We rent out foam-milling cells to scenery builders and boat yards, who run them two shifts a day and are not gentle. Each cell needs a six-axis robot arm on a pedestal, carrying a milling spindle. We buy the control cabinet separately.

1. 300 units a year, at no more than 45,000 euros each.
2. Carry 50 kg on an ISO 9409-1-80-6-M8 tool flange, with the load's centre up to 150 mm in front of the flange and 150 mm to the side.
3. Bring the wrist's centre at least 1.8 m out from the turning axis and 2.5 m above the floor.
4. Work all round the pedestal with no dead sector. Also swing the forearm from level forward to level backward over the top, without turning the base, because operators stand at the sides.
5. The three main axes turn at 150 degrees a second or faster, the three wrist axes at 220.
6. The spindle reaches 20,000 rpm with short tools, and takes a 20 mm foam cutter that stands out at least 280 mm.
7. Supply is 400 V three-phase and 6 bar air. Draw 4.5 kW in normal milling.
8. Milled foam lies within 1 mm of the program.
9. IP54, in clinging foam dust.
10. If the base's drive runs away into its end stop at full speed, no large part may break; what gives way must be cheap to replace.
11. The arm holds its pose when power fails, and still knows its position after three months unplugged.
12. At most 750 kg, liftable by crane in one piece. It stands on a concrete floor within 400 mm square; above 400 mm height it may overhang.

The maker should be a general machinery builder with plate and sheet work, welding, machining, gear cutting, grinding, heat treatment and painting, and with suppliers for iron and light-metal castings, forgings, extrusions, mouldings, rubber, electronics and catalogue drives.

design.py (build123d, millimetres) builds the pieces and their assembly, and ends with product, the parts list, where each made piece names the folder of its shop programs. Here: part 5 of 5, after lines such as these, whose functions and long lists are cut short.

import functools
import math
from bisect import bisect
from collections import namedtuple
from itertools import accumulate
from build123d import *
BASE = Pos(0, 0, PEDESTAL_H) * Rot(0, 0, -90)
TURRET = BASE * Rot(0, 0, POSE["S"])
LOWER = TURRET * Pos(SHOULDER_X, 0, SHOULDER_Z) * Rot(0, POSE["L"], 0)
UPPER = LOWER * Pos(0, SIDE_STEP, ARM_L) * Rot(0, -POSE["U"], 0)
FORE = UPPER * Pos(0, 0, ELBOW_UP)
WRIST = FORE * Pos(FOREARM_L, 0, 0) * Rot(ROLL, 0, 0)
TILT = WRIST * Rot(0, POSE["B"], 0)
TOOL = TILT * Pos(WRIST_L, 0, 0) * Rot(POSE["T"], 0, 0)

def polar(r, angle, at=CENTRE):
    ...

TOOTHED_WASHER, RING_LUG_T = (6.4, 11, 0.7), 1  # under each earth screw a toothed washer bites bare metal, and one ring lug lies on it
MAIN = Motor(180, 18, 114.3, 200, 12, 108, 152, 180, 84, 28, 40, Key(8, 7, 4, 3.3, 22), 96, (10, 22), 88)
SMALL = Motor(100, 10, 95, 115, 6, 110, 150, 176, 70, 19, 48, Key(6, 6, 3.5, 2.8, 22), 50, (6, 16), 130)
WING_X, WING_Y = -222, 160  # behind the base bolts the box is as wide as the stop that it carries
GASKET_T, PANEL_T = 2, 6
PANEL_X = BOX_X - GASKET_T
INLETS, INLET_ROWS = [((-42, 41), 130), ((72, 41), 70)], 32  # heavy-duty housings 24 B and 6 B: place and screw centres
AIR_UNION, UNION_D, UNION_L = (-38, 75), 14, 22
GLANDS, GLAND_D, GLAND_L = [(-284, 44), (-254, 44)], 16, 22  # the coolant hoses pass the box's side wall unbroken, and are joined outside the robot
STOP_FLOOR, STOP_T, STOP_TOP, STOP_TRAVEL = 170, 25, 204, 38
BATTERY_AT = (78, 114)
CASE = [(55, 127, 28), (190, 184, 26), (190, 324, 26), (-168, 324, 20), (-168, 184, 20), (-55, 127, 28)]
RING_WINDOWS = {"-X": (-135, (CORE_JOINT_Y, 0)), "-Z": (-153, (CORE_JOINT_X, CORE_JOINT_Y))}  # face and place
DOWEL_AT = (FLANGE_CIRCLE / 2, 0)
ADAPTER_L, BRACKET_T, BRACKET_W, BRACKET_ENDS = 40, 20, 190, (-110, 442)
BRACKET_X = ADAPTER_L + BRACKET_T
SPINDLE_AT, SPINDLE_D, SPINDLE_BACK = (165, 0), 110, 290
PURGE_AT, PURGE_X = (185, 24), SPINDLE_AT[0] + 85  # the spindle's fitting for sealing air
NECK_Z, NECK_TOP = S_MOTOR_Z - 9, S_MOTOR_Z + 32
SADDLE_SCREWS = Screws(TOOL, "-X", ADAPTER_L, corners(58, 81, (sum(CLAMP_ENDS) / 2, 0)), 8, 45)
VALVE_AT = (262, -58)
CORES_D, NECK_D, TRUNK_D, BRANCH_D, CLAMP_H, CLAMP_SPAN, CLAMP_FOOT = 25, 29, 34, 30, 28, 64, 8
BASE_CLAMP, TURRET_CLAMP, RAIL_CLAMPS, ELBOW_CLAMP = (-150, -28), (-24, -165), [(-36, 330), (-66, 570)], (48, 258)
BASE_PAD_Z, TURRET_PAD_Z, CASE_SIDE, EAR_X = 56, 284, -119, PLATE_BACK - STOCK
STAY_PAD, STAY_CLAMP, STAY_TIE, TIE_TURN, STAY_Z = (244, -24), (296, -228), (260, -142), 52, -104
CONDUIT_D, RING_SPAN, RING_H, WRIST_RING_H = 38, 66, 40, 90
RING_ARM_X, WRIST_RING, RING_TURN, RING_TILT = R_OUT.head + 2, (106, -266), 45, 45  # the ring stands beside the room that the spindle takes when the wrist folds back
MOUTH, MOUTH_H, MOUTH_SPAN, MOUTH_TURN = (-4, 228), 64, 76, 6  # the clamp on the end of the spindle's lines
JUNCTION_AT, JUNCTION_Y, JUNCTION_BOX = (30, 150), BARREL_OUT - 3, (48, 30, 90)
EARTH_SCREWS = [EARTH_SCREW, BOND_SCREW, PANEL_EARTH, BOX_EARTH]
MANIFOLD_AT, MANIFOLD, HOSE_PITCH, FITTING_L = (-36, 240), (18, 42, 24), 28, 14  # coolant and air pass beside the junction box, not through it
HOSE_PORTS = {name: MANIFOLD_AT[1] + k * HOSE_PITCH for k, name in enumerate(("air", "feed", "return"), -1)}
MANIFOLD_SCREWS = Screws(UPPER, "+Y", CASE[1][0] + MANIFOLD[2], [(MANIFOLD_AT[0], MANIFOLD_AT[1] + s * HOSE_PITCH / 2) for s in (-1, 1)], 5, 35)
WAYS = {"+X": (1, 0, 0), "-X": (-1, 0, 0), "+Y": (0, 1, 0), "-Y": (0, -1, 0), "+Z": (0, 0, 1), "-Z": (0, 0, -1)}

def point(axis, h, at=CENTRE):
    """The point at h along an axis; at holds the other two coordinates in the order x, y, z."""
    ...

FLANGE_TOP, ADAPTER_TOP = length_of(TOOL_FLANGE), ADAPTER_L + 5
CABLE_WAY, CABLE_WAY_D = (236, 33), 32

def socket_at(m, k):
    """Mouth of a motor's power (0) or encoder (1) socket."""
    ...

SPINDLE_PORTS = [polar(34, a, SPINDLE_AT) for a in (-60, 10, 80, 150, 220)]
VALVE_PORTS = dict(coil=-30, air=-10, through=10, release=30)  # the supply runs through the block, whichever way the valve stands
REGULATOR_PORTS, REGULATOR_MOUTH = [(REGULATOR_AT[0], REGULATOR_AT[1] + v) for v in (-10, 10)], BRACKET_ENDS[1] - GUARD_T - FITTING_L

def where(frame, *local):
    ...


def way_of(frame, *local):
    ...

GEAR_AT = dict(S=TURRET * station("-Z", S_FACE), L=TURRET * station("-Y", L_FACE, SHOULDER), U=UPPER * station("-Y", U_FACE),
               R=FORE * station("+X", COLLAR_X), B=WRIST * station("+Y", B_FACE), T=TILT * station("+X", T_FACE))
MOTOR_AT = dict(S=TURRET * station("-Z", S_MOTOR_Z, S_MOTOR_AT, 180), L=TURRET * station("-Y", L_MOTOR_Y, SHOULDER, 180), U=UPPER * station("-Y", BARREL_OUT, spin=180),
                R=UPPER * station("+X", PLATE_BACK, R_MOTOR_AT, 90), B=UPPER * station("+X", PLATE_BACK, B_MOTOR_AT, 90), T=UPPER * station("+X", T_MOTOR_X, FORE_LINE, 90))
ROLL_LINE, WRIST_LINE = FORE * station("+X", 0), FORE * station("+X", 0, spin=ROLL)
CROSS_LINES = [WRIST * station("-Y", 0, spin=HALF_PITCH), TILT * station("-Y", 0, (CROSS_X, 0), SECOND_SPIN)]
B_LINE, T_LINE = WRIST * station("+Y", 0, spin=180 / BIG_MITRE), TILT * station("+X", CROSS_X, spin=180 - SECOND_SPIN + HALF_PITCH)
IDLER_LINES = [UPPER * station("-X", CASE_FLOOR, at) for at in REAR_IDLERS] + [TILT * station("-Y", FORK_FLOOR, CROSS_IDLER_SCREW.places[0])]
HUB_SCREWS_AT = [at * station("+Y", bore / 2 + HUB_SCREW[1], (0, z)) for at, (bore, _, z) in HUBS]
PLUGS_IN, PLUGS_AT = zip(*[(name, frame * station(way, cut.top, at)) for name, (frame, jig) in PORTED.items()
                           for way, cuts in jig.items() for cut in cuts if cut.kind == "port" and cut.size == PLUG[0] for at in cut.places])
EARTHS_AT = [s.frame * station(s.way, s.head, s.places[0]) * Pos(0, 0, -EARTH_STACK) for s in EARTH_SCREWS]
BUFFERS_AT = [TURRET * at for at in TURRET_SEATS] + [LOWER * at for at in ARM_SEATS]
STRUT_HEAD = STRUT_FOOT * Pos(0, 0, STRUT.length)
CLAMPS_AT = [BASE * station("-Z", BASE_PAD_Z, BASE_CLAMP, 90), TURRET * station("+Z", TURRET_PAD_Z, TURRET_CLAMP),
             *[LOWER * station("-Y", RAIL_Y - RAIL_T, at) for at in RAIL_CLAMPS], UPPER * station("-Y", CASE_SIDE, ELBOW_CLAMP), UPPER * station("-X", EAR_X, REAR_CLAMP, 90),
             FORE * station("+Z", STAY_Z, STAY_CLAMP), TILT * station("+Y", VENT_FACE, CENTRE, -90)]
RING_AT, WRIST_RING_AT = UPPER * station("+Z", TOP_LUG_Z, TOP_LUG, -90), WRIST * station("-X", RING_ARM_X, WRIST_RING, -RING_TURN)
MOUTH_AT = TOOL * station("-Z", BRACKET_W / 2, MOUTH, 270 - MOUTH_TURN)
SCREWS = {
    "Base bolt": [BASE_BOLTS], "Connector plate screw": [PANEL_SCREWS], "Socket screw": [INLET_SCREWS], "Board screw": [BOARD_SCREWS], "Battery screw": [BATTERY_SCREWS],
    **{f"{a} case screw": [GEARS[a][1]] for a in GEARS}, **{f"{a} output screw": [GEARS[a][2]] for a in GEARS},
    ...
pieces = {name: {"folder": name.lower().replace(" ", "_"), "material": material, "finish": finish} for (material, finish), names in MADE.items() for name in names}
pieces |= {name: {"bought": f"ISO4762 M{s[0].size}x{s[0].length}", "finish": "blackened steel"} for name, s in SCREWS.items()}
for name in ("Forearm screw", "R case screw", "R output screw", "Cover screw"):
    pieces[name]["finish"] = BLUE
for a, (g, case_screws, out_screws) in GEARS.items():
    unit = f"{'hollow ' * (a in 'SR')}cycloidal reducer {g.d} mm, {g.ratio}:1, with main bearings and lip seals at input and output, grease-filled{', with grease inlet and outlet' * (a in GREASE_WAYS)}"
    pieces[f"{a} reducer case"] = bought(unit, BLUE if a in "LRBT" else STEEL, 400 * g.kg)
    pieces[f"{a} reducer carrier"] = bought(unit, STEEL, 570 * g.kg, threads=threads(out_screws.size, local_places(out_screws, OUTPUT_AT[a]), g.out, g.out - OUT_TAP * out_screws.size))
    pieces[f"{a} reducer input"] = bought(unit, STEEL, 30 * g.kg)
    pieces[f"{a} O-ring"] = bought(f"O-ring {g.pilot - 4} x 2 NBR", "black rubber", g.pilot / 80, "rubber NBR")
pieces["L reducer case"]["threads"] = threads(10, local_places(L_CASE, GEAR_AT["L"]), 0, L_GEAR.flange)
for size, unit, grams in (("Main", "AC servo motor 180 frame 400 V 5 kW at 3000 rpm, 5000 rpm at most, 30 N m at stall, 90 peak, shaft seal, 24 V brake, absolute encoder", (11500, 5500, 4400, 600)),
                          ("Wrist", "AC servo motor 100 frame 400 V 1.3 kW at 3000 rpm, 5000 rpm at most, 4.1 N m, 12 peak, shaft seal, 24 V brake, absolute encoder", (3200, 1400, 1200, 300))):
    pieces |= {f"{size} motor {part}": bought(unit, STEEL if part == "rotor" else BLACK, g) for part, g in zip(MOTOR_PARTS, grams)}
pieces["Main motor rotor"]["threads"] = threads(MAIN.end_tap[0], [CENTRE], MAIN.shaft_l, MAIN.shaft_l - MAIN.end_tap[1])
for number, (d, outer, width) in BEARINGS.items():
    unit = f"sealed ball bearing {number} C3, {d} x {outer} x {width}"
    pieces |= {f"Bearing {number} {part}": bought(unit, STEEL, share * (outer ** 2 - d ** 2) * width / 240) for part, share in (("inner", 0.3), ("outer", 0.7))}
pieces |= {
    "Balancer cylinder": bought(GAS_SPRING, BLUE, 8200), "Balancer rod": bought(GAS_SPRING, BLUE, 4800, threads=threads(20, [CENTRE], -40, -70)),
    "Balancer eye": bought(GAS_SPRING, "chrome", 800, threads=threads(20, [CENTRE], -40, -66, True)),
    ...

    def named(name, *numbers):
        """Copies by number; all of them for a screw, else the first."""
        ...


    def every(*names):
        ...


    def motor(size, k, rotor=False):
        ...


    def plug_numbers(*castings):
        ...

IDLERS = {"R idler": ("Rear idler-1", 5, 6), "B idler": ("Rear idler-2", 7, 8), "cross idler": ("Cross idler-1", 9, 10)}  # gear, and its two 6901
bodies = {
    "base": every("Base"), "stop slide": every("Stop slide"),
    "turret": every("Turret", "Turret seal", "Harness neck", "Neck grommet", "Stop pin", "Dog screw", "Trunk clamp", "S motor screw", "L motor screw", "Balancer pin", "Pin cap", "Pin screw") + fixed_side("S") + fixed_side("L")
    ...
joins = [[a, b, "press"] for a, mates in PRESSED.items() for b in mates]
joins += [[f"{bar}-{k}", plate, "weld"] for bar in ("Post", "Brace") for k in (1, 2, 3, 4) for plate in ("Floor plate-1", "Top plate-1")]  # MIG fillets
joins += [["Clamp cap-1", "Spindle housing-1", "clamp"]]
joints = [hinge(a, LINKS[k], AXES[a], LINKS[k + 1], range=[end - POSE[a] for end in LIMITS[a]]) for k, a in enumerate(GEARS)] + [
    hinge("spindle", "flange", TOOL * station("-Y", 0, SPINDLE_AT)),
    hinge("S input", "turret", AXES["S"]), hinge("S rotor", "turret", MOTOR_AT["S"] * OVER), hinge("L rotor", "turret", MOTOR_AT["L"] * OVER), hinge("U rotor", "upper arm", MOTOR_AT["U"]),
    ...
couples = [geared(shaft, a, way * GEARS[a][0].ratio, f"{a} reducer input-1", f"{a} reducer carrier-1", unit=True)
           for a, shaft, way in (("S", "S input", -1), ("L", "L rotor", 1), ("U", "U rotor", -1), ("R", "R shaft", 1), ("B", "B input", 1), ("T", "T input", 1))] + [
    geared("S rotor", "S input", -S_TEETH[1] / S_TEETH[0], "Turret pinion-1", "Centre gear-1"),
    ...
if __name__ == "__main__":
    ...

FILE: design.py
    loops = [{"between": ["balancer rod", "lower arm"], "at": where(STRUT_HEAD, 0, 0, 0), "axis": way_of(TURRET, 0, 1, 0)}]
    followers = [{"joint": "stop slide", "between": ["Stop slide-1", "Stop pin-1"], "pushed": True}]
    stops = [{"joint": "stop slide", "at": s * STOP_TRAVEL, "between": ["Stop slide-1", f"Stop buffer-{k}"]} for k, s in enumerate((-1, 1), 1)]

    # Ratings: motor torque x ratio x 0.8, or the reducer's own rating where that is less. The main motors' lasting torque falls from 30 N m at stall to 16 at 3000 rpm.
    # Top speeds, reached for moments, take 3720 rpm on S, 4540 on L, 3590 on U, 4130 on R and B, and 3780 on T.
    drives = [{"joint": a, "by": [f"{size} motor stator-{k}", f"{size} motor rotor-{k}"], "rated": rated, "peak": peak, "speed": speed, "brake": True, **more}
              for a, size, k, rated, peak, speed, more in (("S", "Main", 1, 1960, 4900, 180, {}), ("L", "Main", 2, 3600, 7000, 178, {}), ("U", "Main", 3, 1600, 4000, 178, {}),
                                                           ("R", "Wrist", 1, 265, 660, 250, {}), ("B", "Wrist", 2, 320, 900, 250, {"with": "R"}), ("T", "Wrist", 3, 200, 580, 360, {"with": "B"}))]
    # The spindle's own rating; with the long cutter that is drawn, the inverter's tool table holds it to 6000 rpm.
    drives.append({"joint": "spindle", "by": ["Spindle housing-1", "Spindle shaft-1"], "rated": 1.8, "peak": 3.6, "speed": 144000, "brake": False})

    # ============================================================ order of assembly
    def put(copies, frame=None, way="+Z", travel=0):
        step = {"put": [copies] if isinstance(copies, str) else copies}
        return step | {"from": way_of(frame, *WAYS[way]), "travel": travel} if frame else step

    def fasten(name, *patterns):
        """Screws go in along their axis, one pattern a step."""
        first = [0, *accumulate(len(s.places) for s in SCREWS[name])]
        return [put(named(name)[first[k]:first[k + 1]], s.frame, s.way, s.length + 4) for k, s in enumerate(SCREWS[name]) if k in patterns or not patterns]

    def one_by_one(name):
        s = SCREWS[name][0]
        return [put(copy, s.frame, s.way, s.length + 4) for copy in named(name)]

    def drive_in(name, *numbers):
        """Set screws and plugs, each along its own axis."""
        places = {"Hub screw": HUB_SCREWS_AT, "Screw plug": PLUGS_AT}[name]
        return [put(f"{name}-{k}", places[k - 1], "+Z", 12) for k in numbers]

    def plug(casting):
        return drive_in("Screw plug", *plug_numbers(casting))

    def earth(k):
        return [put(f"Toothed washer-{k}", EARTHS_AT[k - 1], "+Z", 10), *fasten("Earth screw", k - 1)]

    def round_a_corner(copy, frame, *moves):
        return {"put": [copy], "path": [way_of(frame, *move) for move in moves]}

    def slip_on(name, numbers, *way_in):
        return [put(copy, *way_in) for copy in named(name, *numbers)]

    def bench(name, steps, *way_in):
        return [{"group": name, "steps": steps}, put("@" + name, *way_in)]

    def bearing(number, k, *way_in):
        return put([f"Bearing {number} {part}-{k}" for part in ("inner", "outer")], *way_in)

    def reducer(a, travel, *steps):
        unit = [put(every(*(f"{a} reducer {part}" for part in ("case", "carrier", "input")[:2 if a in "LU" else 3]))), put(f"{a} O-ring-1", GEAR_AT[a], "-Z", 60), *steps]
        return bench(f"{a} reducer", unit, GEAR_AT[a], "+Z", travel) + fasten(f"{a} case screw")

    def servo(a, k, on_shaft, travel, screws):
        return bench(f"{a} motor", [put(motor("Main", k, True)), put(on_shaft, MOTOR_AT[a], "+Z", 60), *screws], MOTOR_AT[a], "-Z", travel)

    def cross_unit(k, housing):
        line = CROSS_LINES[k - 1]
        return [put(f"{housing} shim-1", line, "+Z", 50)] + bench(f"cross unit {k}", [
            put(f"Cross shaft-{k}"), bearing(6901, 2 * k - 1, line, "-Z", 30), put(f"{housing}-1", line, "+Z", 80), bearing(6901, 2 * k, line, "+Z", 40),
            put(f"Small shim-{k + 1}", line, "-Z", 30), put(named("Key", 1 + 2 * k, 2 + 2 * k), line, "+X", 30),
            put(f"Small mitre gear-{k + 1}", line, "-Z", 30), put(f"Cross gear-{k}", line, "+Z", 30), *drive_in("Hub screw", 5 + k, 8 + k)], line, "+Z", 110) + fasten(f"{housing} screw")

    def idler(k):
        (name, (gear, low, high)), line = list(IDLERS.items())[k - 1], IDLER_LINES[k - 1]
        return bench(name, [put(gear), bearing(6901, low, line, "-Z", 20), bearing(6901, high, line, "+Z", 20)], line, "+Z", 70) + [put(f"Idler washer-{k}", line, "+Z", 50)]

    order = [
        *bench("pedestal", [put("Floor plate-1"), put(named("Brace", 1, 2, 3, 4), BASE, "+Z", 40), put(named("Post", 1, 2, 3, 4), BASE, "+Z", 450), put("Top plate-1", BASE, "+Z", 40)]),
        *bench("axis 1", [put("Turret-1"), put("Stop pin-1", BASE, "-Z", 60), put("Dog screw-1", TURRET, "+X", 16), *reducer("S", 80, put("Centre gear-1", TURRET, "+Z", 30)),
                          *bench("base", [put("Base-1"), put("Cable tube-1", BASE, "-Z", 280), put(every("Stop slide") + named("Crush tube", 1, 2), BASE, "+Z", 50), put(named("Stop buffer", 1, 2), BASE, "+Z", 50), *fasten("Stop buffer screw"),
                                          put("Stop keeper-1", BASE, "+Z", 20), *fasten("Keeper screw")], BASE, "-Z", 170), *fasten("S output screw"),
                          *plug("Base"), put("Edge ring-1", BASE, "-Z", 100), put("Base clamp-1", BASE, "-Z", 100), *fasten("Cable clamp screw", 0)], BASE, "+Z", 60),
        *slip_on("Base washer", range(1, 9), BASE, "+Z", 20), *one_by_one("Base bolt"),
        put("Turret seal-1", TURRET, "+Z", 30), put("Harness neck-1", TURRET, "+Z", 30), put("Neck grommet-1", TURRET, "+Z", 30), *plug("Turret"),
        put("Trunk clamp-1", TURRET, "+Z", 30), *fasten("Cable clamp screw", 1), *servo("S", 1, "Turret pinion-1", 460, drive_in("Hub screw", 1)), *fasten("S motor screw"),
        *reducer("L", 260), *servo("L", 2, "L reducer input-1", 200, fasten("L input screw")), *fasten("L motor screw"), *[put(f"Buffer-{k}", BUFFERS_AT[k - 1], "+Z", 12) for k in (1, 2)],
        put("Lower arm-1", TURRET, "-Y", 300), *fasten("L output screw"), *plug("Lower arm"), put(named("Core plug", 1, 2) + named("Balancer pin", 1, 2), TURRET, "-Y", 70),
        *[put(f"Buffer-{k}", BUFFERS_AT[k - 1], "+Z", 20) for k in (3, 4)],
        put(every("Balancer cylinder", "Balancer rod", "Balancer eye"), TURRET, "-Y", 100), put(["Pin cap-1", "Pin cap-2", "Rail spacer-1"], TURRET, "-Y", 80), *fasten("Pin screw"),
        put("Cable rail-1", TURRET, "-Y", 30), *fasten("Rail screw"), *fasten("Spacer screw"), put(named("Cable clamp", 1, 2), TURRET, "-Y", 30), *fasten("Rail clamp screw", 0),
        *bench("elbow", [put("Elbow housing-1"), *plug("Elbow housing")[:-1], *[put(f"Window plug-{k}", UPPER, way, 20) for k, way in enumerate(RING_WINDOWS, 1)],
                         put(named("Rear idler pin", 1, 2) + named("Large dowel", 1, 2), UPPER, "-X", 150), *reducer("U", 320)], UPPER, "+Y", 320),
        *fasten("U output screw"), *servo("U", 3, "U reducer input-1", 170, fasten("U input screw")), *fasten("U motor screw"),
        put("Forearm-1", UPPER, "+X", 40), *one_by_one("Forearm screw"), *plug("Forearm"),
        # The roll tube passes the elbow's empty bore; its bearing and seal follow from behind, over its chamfered end.
        *reducer("R", 830, *bench("roll tube", [put("Roll tube-1"), put("Tube key-2", ROLL_LINE, "+X", 10)], UPPER, "-X", 40)),
        bearing(6809, 1, UPPER, "-X", 150), put("Gear case seal-1", UPPER, "-X", 150), round_a_corner("Tube key-1", ROLL_LINE, (6, 0, 0), (0, 0, -60)),
        put("Roll wheel-1", UPPER, "-X", 130), put("Hub screw-4", UPPER, "+Z", 130), plug("Elbow housing")[-1], *idler(1), *idler(2), *fasten("Rear idler screw"),
        *bench("wrist shafts", [
            put("Bend tube-1"), put("Bend tail-1", UPPER, "-X", 40), bearing(6806, 2, UPPER, "+X", 130), put("Bearing spacer-1", UPPER, "+X", 130), put("Pinion carrier-1", UPPER, "+X", 190), bearing(6806, 3, UPPER, "+X", 50),
            *bench("flange shaft", [put("Flange shaft-1"), put("Flange tail-1", UPPER, "-X", 30), bearing(6702, 2, UPPER, "+X", 230)], UPPER, "+X", 1100), bearing(6702, 1, UPPER, "-X", 300), bearing(6901, 11, UPPER, "+X", 30),
            put(every("Large shim", "Small shim"), UPPER, "+X", 50), put(["Tube key-4", "Key-2"], WRIST_LINE, "+X", 40), put("Bend mitre pinion-1", UPPER, "+X", 50), *drive_in("Hub screw", 12),
            put("Small mitre gear-1", UPPER, "+X", 30), put("Shaft end washer-1", UPPER, "+X", 20), *fasten("Shaft end screw"),
            put("Carrier shim-1", UPPER, "+X", 210), put("Wrist housing-1", UPPER, "+X", 210), *fasten("Carrier screw"), *cross_unit(1, "Trunnion")], UPPER, "+X", 910), *one_by_one("R output screw"), *plug("Wrist housing"),
        bearing(6806, 1, UPPER, "-X", 110), put("Large shim-2", UPPER, "-X", 110), put("Tube key-3", WRIST_LINE, "+X", 20), put("Bend wheel-1", UPPER, "-X", 110), *drive_in("Hub screw", 5),
        put("Key-1", WRIST_LINE, "+X", 20), put("Coupling-1", UPPER, "-X", 30), *drive_in("Hub screw", 8),
        *bench("motor plate", [put("Motor plate-1"), put(motor("Wrist", 1, True), UPPER, "-X", 110), put(motor("Wrist", 2, True), UPPER, "-X", 110), *fasten("Wrist motor screw", 0),
                               put(named("Rear pinion", 1, 2), UPPER, "+X", 40), *drive_in("Hub screw", 2, 3), *plug("Motor plate")], UPPER, "-X", 130), *fasten("Motor plate screw"),
        put(motor("Wrist", 3, True), UPPER, "-X", 210), *fasten("Wrist motor screw", 1),
        *reducer("B", 90, put("Small shim-5", WRIST, "-Y", 40), put("Key-7", B_LINE, "+X", 10), put("Bend mitre gear-1", WRIST, "-Y", 40), *drive_in("Hub screw", 13)),
        *bench("tilt body", [put("Tilt body-1"), put(every("Fork seal", "Cross idler pin"), TILT, "-Y", 60), put(named("Large dowel", 3, 4), TILT, "+Y", 30), *plug("Tilt body")], TILT, "-Y", 200),
        bearing(6908, 1, TILT, "-Y", 50), put("Retaining ring-1", TILT, "-Y", 40), *cross_unit(2, "Cartridge"), *idler(3), *fasten("Cross idler screw"),
        *bench("side arm", [put("Side arm-1"), *plug("Side arm")], TILT, "+Y", 60), *fasten("B output screw"), put(named("Side arm washer", 1, 2, 3, 4), TILT, "+Y", 30), *fasten("Side arm screw"),
        put("Wrist cover-1", TILT, "-Y", 30), *fasten("Cover screw"),
        *reducer("T", 70, put("Small shim-4", TILT, "-X", 30), put("Key-8", T_LINE, "+X", 10), put("Small mitre gear-4", TILT, "-X", 30), *drive_in("Hub screw", 11)),
        *bench("tool flange", [put("Tool flange-1"), put("Dowel-1", TOOL, "+X", 20)], TOOL, "+X", 20), *fasten("T output screw"), put("Adapter-1", TOOL, "+X", 20),
        *bench("bracket", [put("Bracket plate-1"), put("Dowel-2", TOOL, "-X", 20), put(named("Dowel", 3, 4), TOOL, "+X", 20), put(every("Saddle", "Pierced plate"), TOOL, "+X", 20), *fasten("Saddle screw"),
                           *[round_a_corner(f"Saddle nut-{k}", TOOL, (10, 0, 0), (0, 0, math.copysign(30, z))) for k, (_, z) in enumerate(SADDLE_SCREWS.places, 1)],
                           put("End plate-1", TOOL, "+X", 160), *fasten("Bracket screw"), put(every("Valve", "Grommet"), TOOL, "-X", 30), *fasten("Valve screw"),
                           put("Air regulator-1", TOOL, "+Y", 40), *fasten("Regulator screw"), *earth(2)], TOOL, "+X", 120),
        put(named("Tool screw"), TOOL, "+X", 190), put(every("Spindle housing", "Spindle shaft"), TOOL, "+X", 120), put("Clamp cap-1", TOOL, "+X", 70), *fasten("Clamp cap screw"),
        put(every("Tool holder", "Collet", "Collet nut", "Cutter"), TOOL, "-Y", 80),
        put("Cable clamp-3", UPPER, "-Y", 30), put("Cable clamp-4", UPPER, "-X", 30), *fasten("Cable clamp screw", 2, 3),
        put("Harness stay-1", UPPER, "-Z", 30), *fasten("Stay screw", 0), put("Cable clamp-5", UPPER, "+Z", 30), *fasten("Rail clamp screw", 1),
        put("Conduit ring-1", UPPER, "+Z", 30), *fasten("Conduit ring screw", 0), put("Fork clamp-1", TILT, "+Y", 30), *fasten("Cable clamp screw", 4),
        *bench("ring arm", [put("Ring arm-1"), put("Wrist ring-1", WRIST, "-X", 30), *fasten("Conduit ring screw", 1)], WRIST, "+X", 20), *fasten("Stay screw", 1),
        *bench("conduit lug", [put("Conduit lug-1"), put("Conduit clamp-1", TOOL, "-Z", 30), *fasten("Conduit ring screw", 2)], TOOL, "+Z", 80), *fasten("Lug screw"),
        put(every("Junction box", "Hose manifold"), UPPER, "+Y", 200), *fasten("Junction box screw"), *fasten("Manifold screw"), put("Socket cap-1", UPPER, "+X", 30), *earth(4),
        put(named("Coolant gland", 1, 2), BASE, "+Y", 30), *earth(1),
        *bench("connector plate", [put("Connector plate-1"), put(every("Power socket", "Signal socket", "Air union"), BASE, "-X", 30), *fasten("Socket screw"), put(named("Standoff", 1, 2, 3, 4) + every("Battery pack", "Gasket"), BASE, "+X", 30),
                                   *fasten("Battery screw"), *earth(3), put("Encoder board-1", BASE, "+X", 30), *fasten("Board screw")], BASE, "-X", 60), *fasten("Connector plate screw"),
        {"group": "hatch", "steps": [put("Hatch-1"), put("Drain-1", BASE, "-Z", 20), put("Hatch gasket-1", BASE, "+Z", 20)]},
        round_a_corner("@hatch", BASE, (0, 0, -8), (-280, 0, 0)), *fasten("Hatch screw")]

    # ============================================================ wiring
    # The cabinet (rectifier, six amplifiers, brake supply, stop circuit, spindle inverter) stands apart; its stop button opens the amplifiers' contactors and drops the brakes.
    # Rail              source                 load                                  way
    # 400 V three-phase amplifiers S, L, U     main motors, 15, 22, 12 A (42 A peak) Power socket, screened cables of 4, 6, 2.5 mm2, M40
    # 400 V three-phase amplifiers R, B, T     wrist motors, 5 A (14 A peak)         Power socket, screened cables of 1 mm2, M17
    # 24 V              brake relays           six brakes, 1 A each at most          two cores beside each motor's
    # 400 V three-phase spindle inverter       spindle, 9 A                          Power socket, Junction box, M23, conduit
    # 5 V               encoder inputs         six encoders, 0.08 A each             Signal socket, Encoder board, screened twisted pairs, M12
    # 3.6 V             Battery pack           encoder counts while the mains is off Encoder board, behind a diode and 100 ohms
    # 24 V              interlocked output     tool-release valve, 0.1 A             Power socket, Junction box, M12, conduit
    # 24 V              inputs, inverter       spindle's sensors and thermistor      Power socket, Junction box, M12, conduit
    # Earth             cabinet's earth bar    base, plate, motors, spindle, bracket Power socket, Earth screws, a core beside each set of phases; screens by FG
    # The inverter starts only with the tool clamped and the winding cool; the valve opens only at standstill. Every rail from the cabinet is fused there.
    # Inside the base all cores lie loose and greased, with no cover, and fill a fifth of the cable tube. Its 200 mm on axis 1 twist them 880 degrees a metre at most;
    # the thickest core and the 2.2 mm screened pairs bear over 900, and each hose is free to twist over the whole loop.
    # Outside, no core lies bare: jackets and screens begin under the neck grommet (axis 2) or, after a closed PUR sleeve, in a sealed boot at the trunk clamp, and end in the plugs' glands.
    # Each power cable's screen is joined to its earth core in the boot, and to the plug's shell.
    def lead(frame, *places):
        return [where(frame, *p) for p in places]

    def end(on, by, frame, at, out, **more):
        return {"on": on, "by": by, "at": where(frame, *at), "out": way_of(frame, *WAYS[out]), **more}

    def hold(frame, at, along, **more):
        return {"at": where(frame, *at), "along": way_of(frame, *Vector(along).normalized()), **more}

    def cable(kind, d, start, stop, cores=(), pins=(1, 1)):
        """Each end's pins are listed, or count on from a first one."""
        places = [range(p, p + len(cores)) if isinstance(p, int) else p for p in pins]
        return {"kind": kind, "d": d, "from": start, "to": stop} | ({"cores": [[net, str(a), str(b), *rest] for (net, *rest), a, b in zip(cores, *places)]} if cores else {})

    def phases(name, amps):
        return [(f"{name}_U", "red", amps), (f"{name}_V", "white", amps), (f"{name}_W", "blue", amps), ("PE", "green-yellow", 0)]

    def hose(colour, d, start, stop):
        return cable(f"{colour} PU hose {d}x{d - 2 - d // 7}", d, start, stop)

    def earth_lug(k, out):
        screw = EARTH_SCREWS[k - 1]
        return {"on": f"Earth screw-{k}", "by": "ring M6", "at": where(EARTHS_AT[k - 1], 0, 0, TOOTHED_WASHER[2]), "out": way_of(screw.frame, *WAYS[out]), "row": way_of(screw.frame, *WAYS[screw.way])}

    def covered(cover, *via):
        return {"via": list(via), "cover": cover}

    def arm_line(kind, d, size, start, first, stop, cores, pins=1):
        """A jacketed cable from its plug to a boot on the turret; from there its cores go on loose, and its last pair keeps a screen of its own."""
        boot = "L boot" if stop.startswith("L") else "trunk boot"
        place = 1 + sum(len(c["cores"]) for c in arm_cables if c["from"] == boot)
        pair = range(cores.index(SCREEN) - 2, cores.index(SCREEN) + 1) if SCREEN in cores else ()
        arm_cables.append(cable(kind, d, boot, stop, cores, (place, pins)))
        if pair:
            arm_cables.append(cable("2x0.14 screened twisted-pair PTFE robot cable with drain wire", 2.2, start, boot, [cores[k] for k in pair], (first + pair[0], place + pair[0])))
        arm_wires.extend([net, f"{start}.{first + k}", f"{boot}.{place + k}", f"{colour}{f' {size} mm2' * ('mm2' not in colour)} PTFE flex{' 600 V' * (not pair)}", amps]
                         for k, (net, colour, amps) in enumerate(cores) if k not in pair)

    # Pin faces of the round power sockets, in the order U, V, W, earth, brake + and -; the earth contact leads, and is bonded to the shell.
    M40_PINS, M23_PINS = ("U", "V", "W", "PE", "+", "-"), (1, 2, 6, "PE", 4, 5)
    VALVE_CORES, SCREEN = [("VALVE", "violet", 0.1), ("VALVE_0V", "black", 0.1)], ("FG", "grey", 0)
    SENSOR_CORES = [("+24V", "brown", 0.06), ("0V", "blue", 0.06), ("CLAMPED", "white", 0.01), ("RELEASED", "green", 0.01), ("SPEED", "yellow", 0.01), ("PTC1", "red", 0.001), ("PTC2", "orange", 0.001), SCREEN]
    ends = {name: end("Connector plate-1", "heavy-duty", BASE, (PANEL_X - PANEL_T + 14, *at), "+X", drawn=f"{name.title()} socket-1", amps=amps, keyed="housing size")
            for name, (at, _), amps in zip(("power", "signal"), INLETS, (40, 10))}
    ends["air"] = end("Air union-1", "fitting", BASE, (PANEL_X - PANEL_T + UNION_L, *AIR_UNION), "+X")
    ends |= {name: end(f"Coolant gland-{k}", "fitting", BASE, point("Y", WING_Y + GLAND_L, GLANDS[k - 1]), "-Y", fitted_in_place=True) for k, name in enumerate(("feed", "return"), 1)}
    ends |= {"earth": earth_lug(1, "+Y"), "plate earth": earth_lug(3, "+Y")}
    ends |= {name: hold(TURRET, at, along, by="strip", body="turret")
             for name, at, along in (("trunk boot", (TURRET_CLAMP[0], TURRET_CLAMP[1] + 16, TURRET_PAD_Z + CLAMP_H), (0, -1, 0)), ("L boot", (0, 0, NECK_TOP - 22), (0, 0, 1)))}
    ends |= {ref: {"board": "Encoder board-1", "ref": ref, "keyed": "numbered sleeve"} for ref in (f"J{k}" for k in range(1, 9))}
    ends |= {name: end("Junction box-1", by, UPPER, (JUNCTION_AT[0] - JUNCTION_BOX[0], JUNCTION_Y + y, JUNCTION_AT[1]), "-X") for name, by, y in (("box", "M23 6", 34), ("box signal", "M12 12", 70))}
    ends |= {f"{name} inlet": end("Hose manifold-1", "fitting", UPPER, (MANIFOLD_AT[0] - MANIFOLD[0] - FITTING_L, CASE[1][0] + MANIFOLD[2] / 2, z), "-X") for name, z in HOSE_PORTS.items()}
    outlets = {f"{name} outlet": end("Hose manifold-1", "fitting", UPPER, (MANIFOLD_AT[0], MANIFOLD_SCREWS.head + FITTING_L, z), "+Y") for name, z in HOSE_PORTS.items()}
    HOSES = {"air": ("blue", 6), "feed": ("white", 8), "return": ("clear", 8)}
    ANGLED = {f"{a} {plug_kind}": way_of(MOTOR_AT[a], 0, 0, 1) for a in "RB" for plug_kind in ("power", "encoder")}
    ANGLED |= {f"{a} {plug_kind}": way_of(frame, 0, *polar(1, turn)) for a, frame, turn in (("S", TURRET, 200), ("U", UPPER, 70)) for plug_kind in ("power", "encoder")} | {"L power": way_of(TURRET, 0, 0, -1)}
    # The inlet's frame takes the cabinet's earth, and hands it from its two terminals to the base and to the connector plate.
    arm_wires = [["PE", f"power.PE{k}", f"{name}.1", "6 mm2 flex green-yellow"] for k, name in enumerate(("earth", "plate earth"), 1)]
    arm_cables = [hose(*kind, name, f"{name} inlet") for name, kind in HOSES.items()]
    for k, (a, size, d, amps) in enumerate((("S", 4, 11.9, 15), ("L", 6, 13.9, 22), ("U", 2.5, 10.1, 12), *((a, 1, 7.5, 5) for a in "RBT"))):
        main = a in "SLU"
        for j, (name, by) in enumerate(((f"{a} power", "M40 6" if main else "M17 6"), (f"{a} encoder", "M12 8"))):
            ends[name] = end(f"{'Main motor stator' if main else 'Wrist motor brake'}-{k % 3 + 1}", by, MOTOR_AT[a], socket_at(MAIN if main else SMALL, j), "+X", keyed="axis label",
                             **({"exit": ANGLED[name]} if name in ANGLED else {}))
        arm_line(f"4x{size}+2x0.5 screened PTFE robot cable", d, size, "power", 6 * k + 1, f"{a} power", phases(a, amps) + [(f"{a}_BRAKE", "black 0.5 mm2", 1), ("0V", "grey 0.5 mm2", 1)],
                 M40_PINS if main else M23_PINS)
        arm_line("7x0.14 screened twisted-pair robot cable", 4.5, 0.14, f"J{k + 1}", 1, f"{a} encoder",
                 [("+5V", "red", 0.08), ("GND", "black", 0.08), ("VBAT", "orange", 0.001), ("GND", "brown", 0.001), (f"{a}_DP", "blue", 0.02), (f"{a}_DN", "white", 0.02), SCREEN])
    arm_line("4x1.5 screened PTFE robot cable", 8.5, 1.5, "power", 37, "box", phases("SPINDLE", 9), M23_PINS)
    arm_line("10x0.14 screened robot cable", 5.5, 0.14, "power", 41, "box signal", SENSOR_CORES + VALVE_CORES)
    link_cables = [cable("9x0.2 screened twisted-pair cable", 5.5, "signal", ref,
                         [("+5V", "red", 0.25), ("GND", "black", 0.25), *((f"{a}_{line}", colour, 0.02) for a in axes for line, colour in (("DP", "blue"), ("DN", "white"))), SCREEN], (9 * k + 1, 1))
                   for k, (ref, axes) in enumerate((("J7", "SLU"), ("J8", "RBT")))]

    CLAMPS = dict(zip(("base", "turret", "low rail", "high rail", "elbow", "rear", "stay"), every("Base clamp", "Trunk clamp") + named("Cable clamp", 1, 2, 3, 4, 5)))
    holds = {name: hold(at, (0, 0, CLAMP_H), (0, 1, 0), by=copy) for (name, copy), at in zip(CLAMPS.items(), CLAMPS_AT)}
    holds["neck"] = hold(TURRET, (0, 0, NECK_TOP - 7), (0, 0, 1), by="Neck grommet-1")
    holds["tie"] = hold(FORE, (*STAY_TIE, STAY_Z + BRANCH_D / 2 + 1), (*polar(1, TIE_TURN + 90), 0), tie="Harness stay-1")
    holds["split"] = hold(TURRET, (0, 0, NECK_TOP + 10), (0, 0, 1))
    holds["fork"] = hold(UPPER, (-190, 220, 225), (1, 0, -0.3))
    # The leads in the connector box are long enough for its plate to tip out, which bares board and battery.
    runs = [covered("braid", "power", 225, "base"), ["power", 200, "earth"], ["power", 150, "plate earth"], ["air", 240, "base"], *[covered("twisted", f"J{k}", 320, "base") for k in range(1, 7)],
            *[[name, length, *lead(BASE, point("Y", 80, at)), "base"] for name, length, at in zip(("feed", "return"), (300, 275), GLANDS)],
            ["base", 790, *lead(BASE, (-60, -70, 24), (30, -130, 24), (125, -70, 24), (130, 30, 24), (60, 55, 26), (4, 4, 85), (0, 0, 170)), "L boot", 15, "neck", 17, "split"],
            covered("sleeve", "split", 183, *lead(TURRET, (-10, -55, 345)), "trunk boot", 16, "turret"),
            ["split", 300, *lead(TURRET, (-2, 60, 366), (-4, 120, 378), (0, 200, 395)), "L power"],
            ["split", 470, *lead(TURRET, (-10, 108, 400), (-35, 198, 410), (-80, 208, 495)), "L encoder"],
            ["turret", 525, *lead(TURRET, (-70, -250, 310), (-190, -240, 305)), "S power"], ["turret", 430, *lead(TURRET, (-70, -235, 305), (-190, -210, 300)), "S encoder"],
            covered("sleeve", "turret", 780, *lead(TURRET, (40, -290, 325), (170, -300, 330), (265, -285, 400), (290, -265, 580)), "low rail"),
            covered("sleeve", "low rail", 243, "high rail", 860, *lead(LOWER, (-70, -290, 760), (20, -390, 940)), *lead(FORE, (240, -430, -60)), "stay"),
            covered("sleeve", "stay", 98, "tie", 284, *lead(UPPER, (200, -130, 128), (130, -143, 152), (66, -148, 200)), "elbow"),
            covered("sleeve", "elbow", 300, *lead(UPPER, (25, -138, 332), (-50, -110, 354)), "rear"),
            ["elbow", 320, *lead(UPPER, (25, -145, 335), (-70, -135, 345)), "B power"], ["elbow", 330, *lead(UPPER, (25, -145, 335), (-70, -115, 340)), "B encoder"],
            ["rear", 300, *lead(UPPER, (-160, 75, 390), (-235, 20, 395)), "T power"], ["rear", 295, *lead(UPPER, (-160, 85, 385), (-235, 45, 385)), "T encoder"],
            ["rear", 150, "R power"], ["rear", 180, "R encoder"],
            ["rear", 660, *lead(UPPER, (-115, 170, 385), (-135, 310, 290), (-135, 325, 170)), "U power"], ["rear", 630, *lead(UPPER, (-100, 180, 385), (-105, 320, 290), (-110, 320, 150)), "U encoder"],
            covered("sleeve", "rear", 430, *lead(UPPER, (-125, 150, 385), (-235, 215, 320)), "fork"),
            ["fork", 145, "box"], ["fork", 170, "box signal"], *[["fork", length, f"{name} inlet"] for name, length in zip(HOSES, (130, 130, 140))]]

    def port(k, by="fitting", **more):
        return end("Spindle housing-1", by, TOOL, point("Y", SPINDLE_BACK + 26, SPINDLE_PORTS[k]), "+Y", **more)

    def valve_port(name, by="fitting"):
        return end("Valve-1", by, TOOL, (ADAPTER_L - 74, VALVE_AT[0] + VALVE_PORTS[name], VALVE_AT[1]), "-X")

    def regulator_port(k):
        return end("Air regulator-1", "fitting", TOOL, point("Y", REGULATOR_MOUTH, REGULATOR_PORTS[k]), "-Y")

    harnesses = [
        {"name": "Arm", "after": "Earth screw-1", "ends": {name: e for name, e in ends.items() if name not in ("signal", "J7", "J8")}, "holds": holds, "runs": runs, "cables": arm_cables, "wires": arm_wires},
        {"name": "Signal link", "after": "Encoder board-1", "ends": {name: ends[name] for name in ("signal", "J7", "J8")}, "cables": link_cables,
         "runs": [["signal", length, *lead(BASE, (-255, y, 78)), ref] for ref, length, y in (("J7", 220, 0), ("J8", 180, 40))]},
        {"name": "Battery lead", "after": "Encoder board-1", "runs": [["pack", 95, "J10"]], "wires": [["BAT2", "pack.1", "J10.1", "AWG26 red", 0.001], ["GND", "pack.2", "J10.2", "AWG26 black", 0.001]],
         "ends": {"pack": end("Battery pack-1", "lead", BASE, (PANEL_X + 18, BATTERY_AT[0] - 8, BATTERY_AT[1]), "+X"), "J10": {"board": "Encoder board-1", "ref": "J10"}}},
        # Each length of conduit crosses one axis, so the three ranges don't add up. The bow over the forearm winds round it with axis 4, the arch beside the fork twists with axis 5,
        # and the loop behind the bracket winds round the flange's housing with axis 6. Beyond the wrist's ring the conduit is a size thinner, for those tighter bends
        # The ranges are the bare arm's; the cell's soft limits keep this long tool off the forearm.
        {"name": "Dress pack",
         "ends": {**{name: end("Junction box-1", by, UPPER, (JUNCTION_AT[0] + x, JUNCTION_Y + 62, JUNCTION_AT[1] + JUNCTION_BOX[1]), "+Z", fitted_in_place=True)
                     for name, by, x in (("box", "M23 6", 20), ("box signal", "M12 12", -20))}, **outlets,
                  "motor": port(4, "lead"), "sensors": port(3, "M12 8"), "feed": port(2), "return": port(1), "coil": valve_port("coil", "M8 3"), "air": valve_port("air"),
                  "box earth": earth_lug(4, "+Z"), "bond": earth_lug(2, "-X")},
         "holds": {"gather": hold(UPPER, (20, 228, 385), (-0.25, -1, 0.45)), "root": hold(RING_AT, (0, 0, RING_H), (0, 1, 0), by="Conduit ring-1"),
                   "wrist": hold(WRIST_RING_AT, (0, 0, WRIST_RING_H), (0, *polar(1, -RING_TILT)), by="Wrist ring-1"), "fork": hold(CLAMPS_AT[-1], (0, 0, CLAMP_H), (0, 1, 0), by="Fork clamp-1"),
                   "mouth": hold(MOUTH_AT, (0, 0, MOUTH_H), (0, 1, 0), by="Conduit clamp-1"), "plate": hold(TOOL, (BRACKET_X - 10, *CABLE_WAY), (1, 0, 0), by="Grommet-1"),
                   "guard foot": hold(TOOL, (335, 194, -20), (-0.7, 0.3, -0.65)), "guard head": hold(TOOL, (198, 318, -64), (-0.4, 0.9, 0.3))},
         "runs": [*[[name, length, "gather"] for name, length in zip(("box", "box signal", "box earth", *outlets), (155, 175, 250, 215, 185, 160))],
                  covered("conduit 29", "gather", 350, *lead(UPPER, (-25, 130, 435), (-10, 30, 465)), "root"),
                  covered("conduit 29", "root", 1260, *lead(UPPER, (380, 110, 500), (620, 220, 520), (720, 100, 400), (700, -150, 270)), "wrist"),
                  covered("conduit 23", "wrist", 880, *lead(WRIST, (-270, 270, -310), (-220, 390, -180)), *lead(TILT, (-130, 260, 0)), "fork"),
                  covered("conduit 23", "fork", 1200, *lead(TILT, (105, 150, -95), (20, 140, -200), (-150, 110, -210), (-190, 10, -160), (-90, -75, -170)), "mouth"),
                  ["mouth", 55, "plate"], ["mouth", 230, *lead(TOOL, (22, 205, 0), (-60, 200, -45)), "coil"], ["mouth", 230, *lead(TOOL, (22, 270, 30), (-50, 280, -5)), "air"],
                  ["plate", 305, *lead(TOOL, (85, 310, 40), (100, 390, 0)), "motor"], ["plate", 275, *lead(TOOL, (95, 310, 80), (105, 400, 70)), "sensors"],
                  {"via": ["plate", 404, *lead(TOOL, (82, 250, 25), (88, 296, -5), (104, 298, -48), (104, 239, -60), (126, 160, -60), (80, 120, -58), (78, 80, -58)), "bond"], "dressed": True},
                  ["plate", 405, *lead(TOOL, (141, 205, 85), (245, 180, 85), (340, 180, 50)), "guard foot"], covered("white conduit 10", "guard foot", 198, "guard head"),
                  ["guard head", 175, *lead(TOOL, (180, 375, -15)), "feed"],
                  ["plate", 585, *lead(TOOL, (218, 290, 80), (314, 301, 50), (360, 350, 35), (295, 407, 25), (220, 395, 10)), "return"]],
         "wires": [["PE", "box earth.1", "bond.1", "2.5 mm2 flex green-yellow"]],
         "cables": [cable("4x1.5 screened robot cable", 8.5, "box", "motor", phases("SPINDLE", 9), (M23_PINS, 1)), cable("8x0.14 screened robot cable", 5, "box signal", "sensors", SENSOR_CORES),
                    cable("2x0.25 robot cable", 4, "box signal", "coil", VALVE_CORES, (9, (4, 3))), *[hose(*kind, f"{name} outlet", name) for name, kind in HOSES.items()]]},
        {"name": "Release hose", "ends": {"valve": valve_port("release"), "drawbar": port(0)}, "cables": [hose("clear", 6, "valve", "drawbar")],
         "runs": [["valve", 730, *lead(TOOL, (-62, 295, -10), (40, 310, 108), (240, 310, 70), (330, 350, 20), (250, 395, -15)), "drawbar"]]},
        # Sealing air blows out of the spindle's nose whenever the supply is on, and keeps the dust from its bearings and taper.
        {"name": "Regulator hose", "ends": {"valve": valve_port("through"), "regulator": regulator_port(0)}, "cables": [hose("clear", 6, "valve", "regulator")],
         "runs": [["valve", 560, *lead(TOOL, (-80, 290, 0), (-20, 330, 115), (80, 345, 110), (120, 355, 20)), "regulator"]]},
        {"name": "Sealing air hose", "ends": {"regulator": regulator_port(1), "seal": end("Spindle housing-1", "fitting", TOOL, (PURGE_X, *PURGE_AT), "+X")}, "cables": [hose("white", 6, "regulator", "seal")],
         "holds": {"guard foot": hold(TOOL, (362, 186, 0), (1, -0.9, 0.3))},
         "runs": [covered("white conduit 10", "regulator", 316, *lead(TOOL, (230, 315, -5)), "guard foot"), ["guard foot", 190, *lead(TOOL, (380, 160, 30), (340, 165, 50)), "seal"]]}]

    product = {
        "name": "Six-axis arm with a milling spindle", "yearly": 300, "pieces": pieces, "bodies": bodies, "joins": joins, "joints": joints, "couples": couples, "loops": loops,
        "followers": followers, "stops": stops, "drives": drives,
        "tools": [{"on": "Tool flange-1", "at": where(TOOL, 0, 0, 0), "payload_kg": 50}],
        # Each dowelled pair is screwed together, and its dowel holes are reamed as a pair; the ISO 9409-1 face takes any tool, so its holes are held to their place.
        "tolerances": {"together": [["Motor plate", "Elbow housing"], ["Saddle", "Bracket plate"], ["Side arm", "Tilt body"], ["Adapter", "Bracket plate"]],
                       **{name: {"features": [{"at": [*DOWEL_AT, FLANGE_TOP - 4], "size": "H7", "position": 0.03}]} for name in ("Tool flange", "Adapter")}},
        "harnesses": harnesses, "order": order, "stands": False, "mounted": ["Floor plate-1"],
        "show": [{"move": {"S": 20, "L": -30, "U": 5, "R": 40, "B": -10, "T": -25, "spindle": 1440}, "seconds": 1.5},
                 {"move": {"S": 65, "L": -22, "U": 12, "R": 20, "B": 5, "T": -10, "spindle": 2880}, "seconds": 1.3},
                 {"move": {"S": 20, "L": -14, "U": 0, "R": 45, "B": -15, "T": -35, "spindle": 4320}, "seconds": 1.3},
                 {"move": {"S": 40, "L": -42, "U": -12, "R": 104, "B": 112, "T": -57, "spindle": 5760}, "seconds": 1.6},
                 {"move": {"S": 0, "L": 0, "U": 0, "R": 0, "B": 0, "T": 0, "spindle": 7200}, "seconds": 1.6}],
        # Mass: 560 kg of arm; pedestal (68 kg) and spindle with bracket (40 kg) are estimates.
        "spec": {"grams": 668000, "volts": 400, "watts": 4500, "ip": 54, "mates": [["Tool flange-1", "PCD 80"]], "loads": [{"on": "Tool flange-1", "newtons": 490}]}}
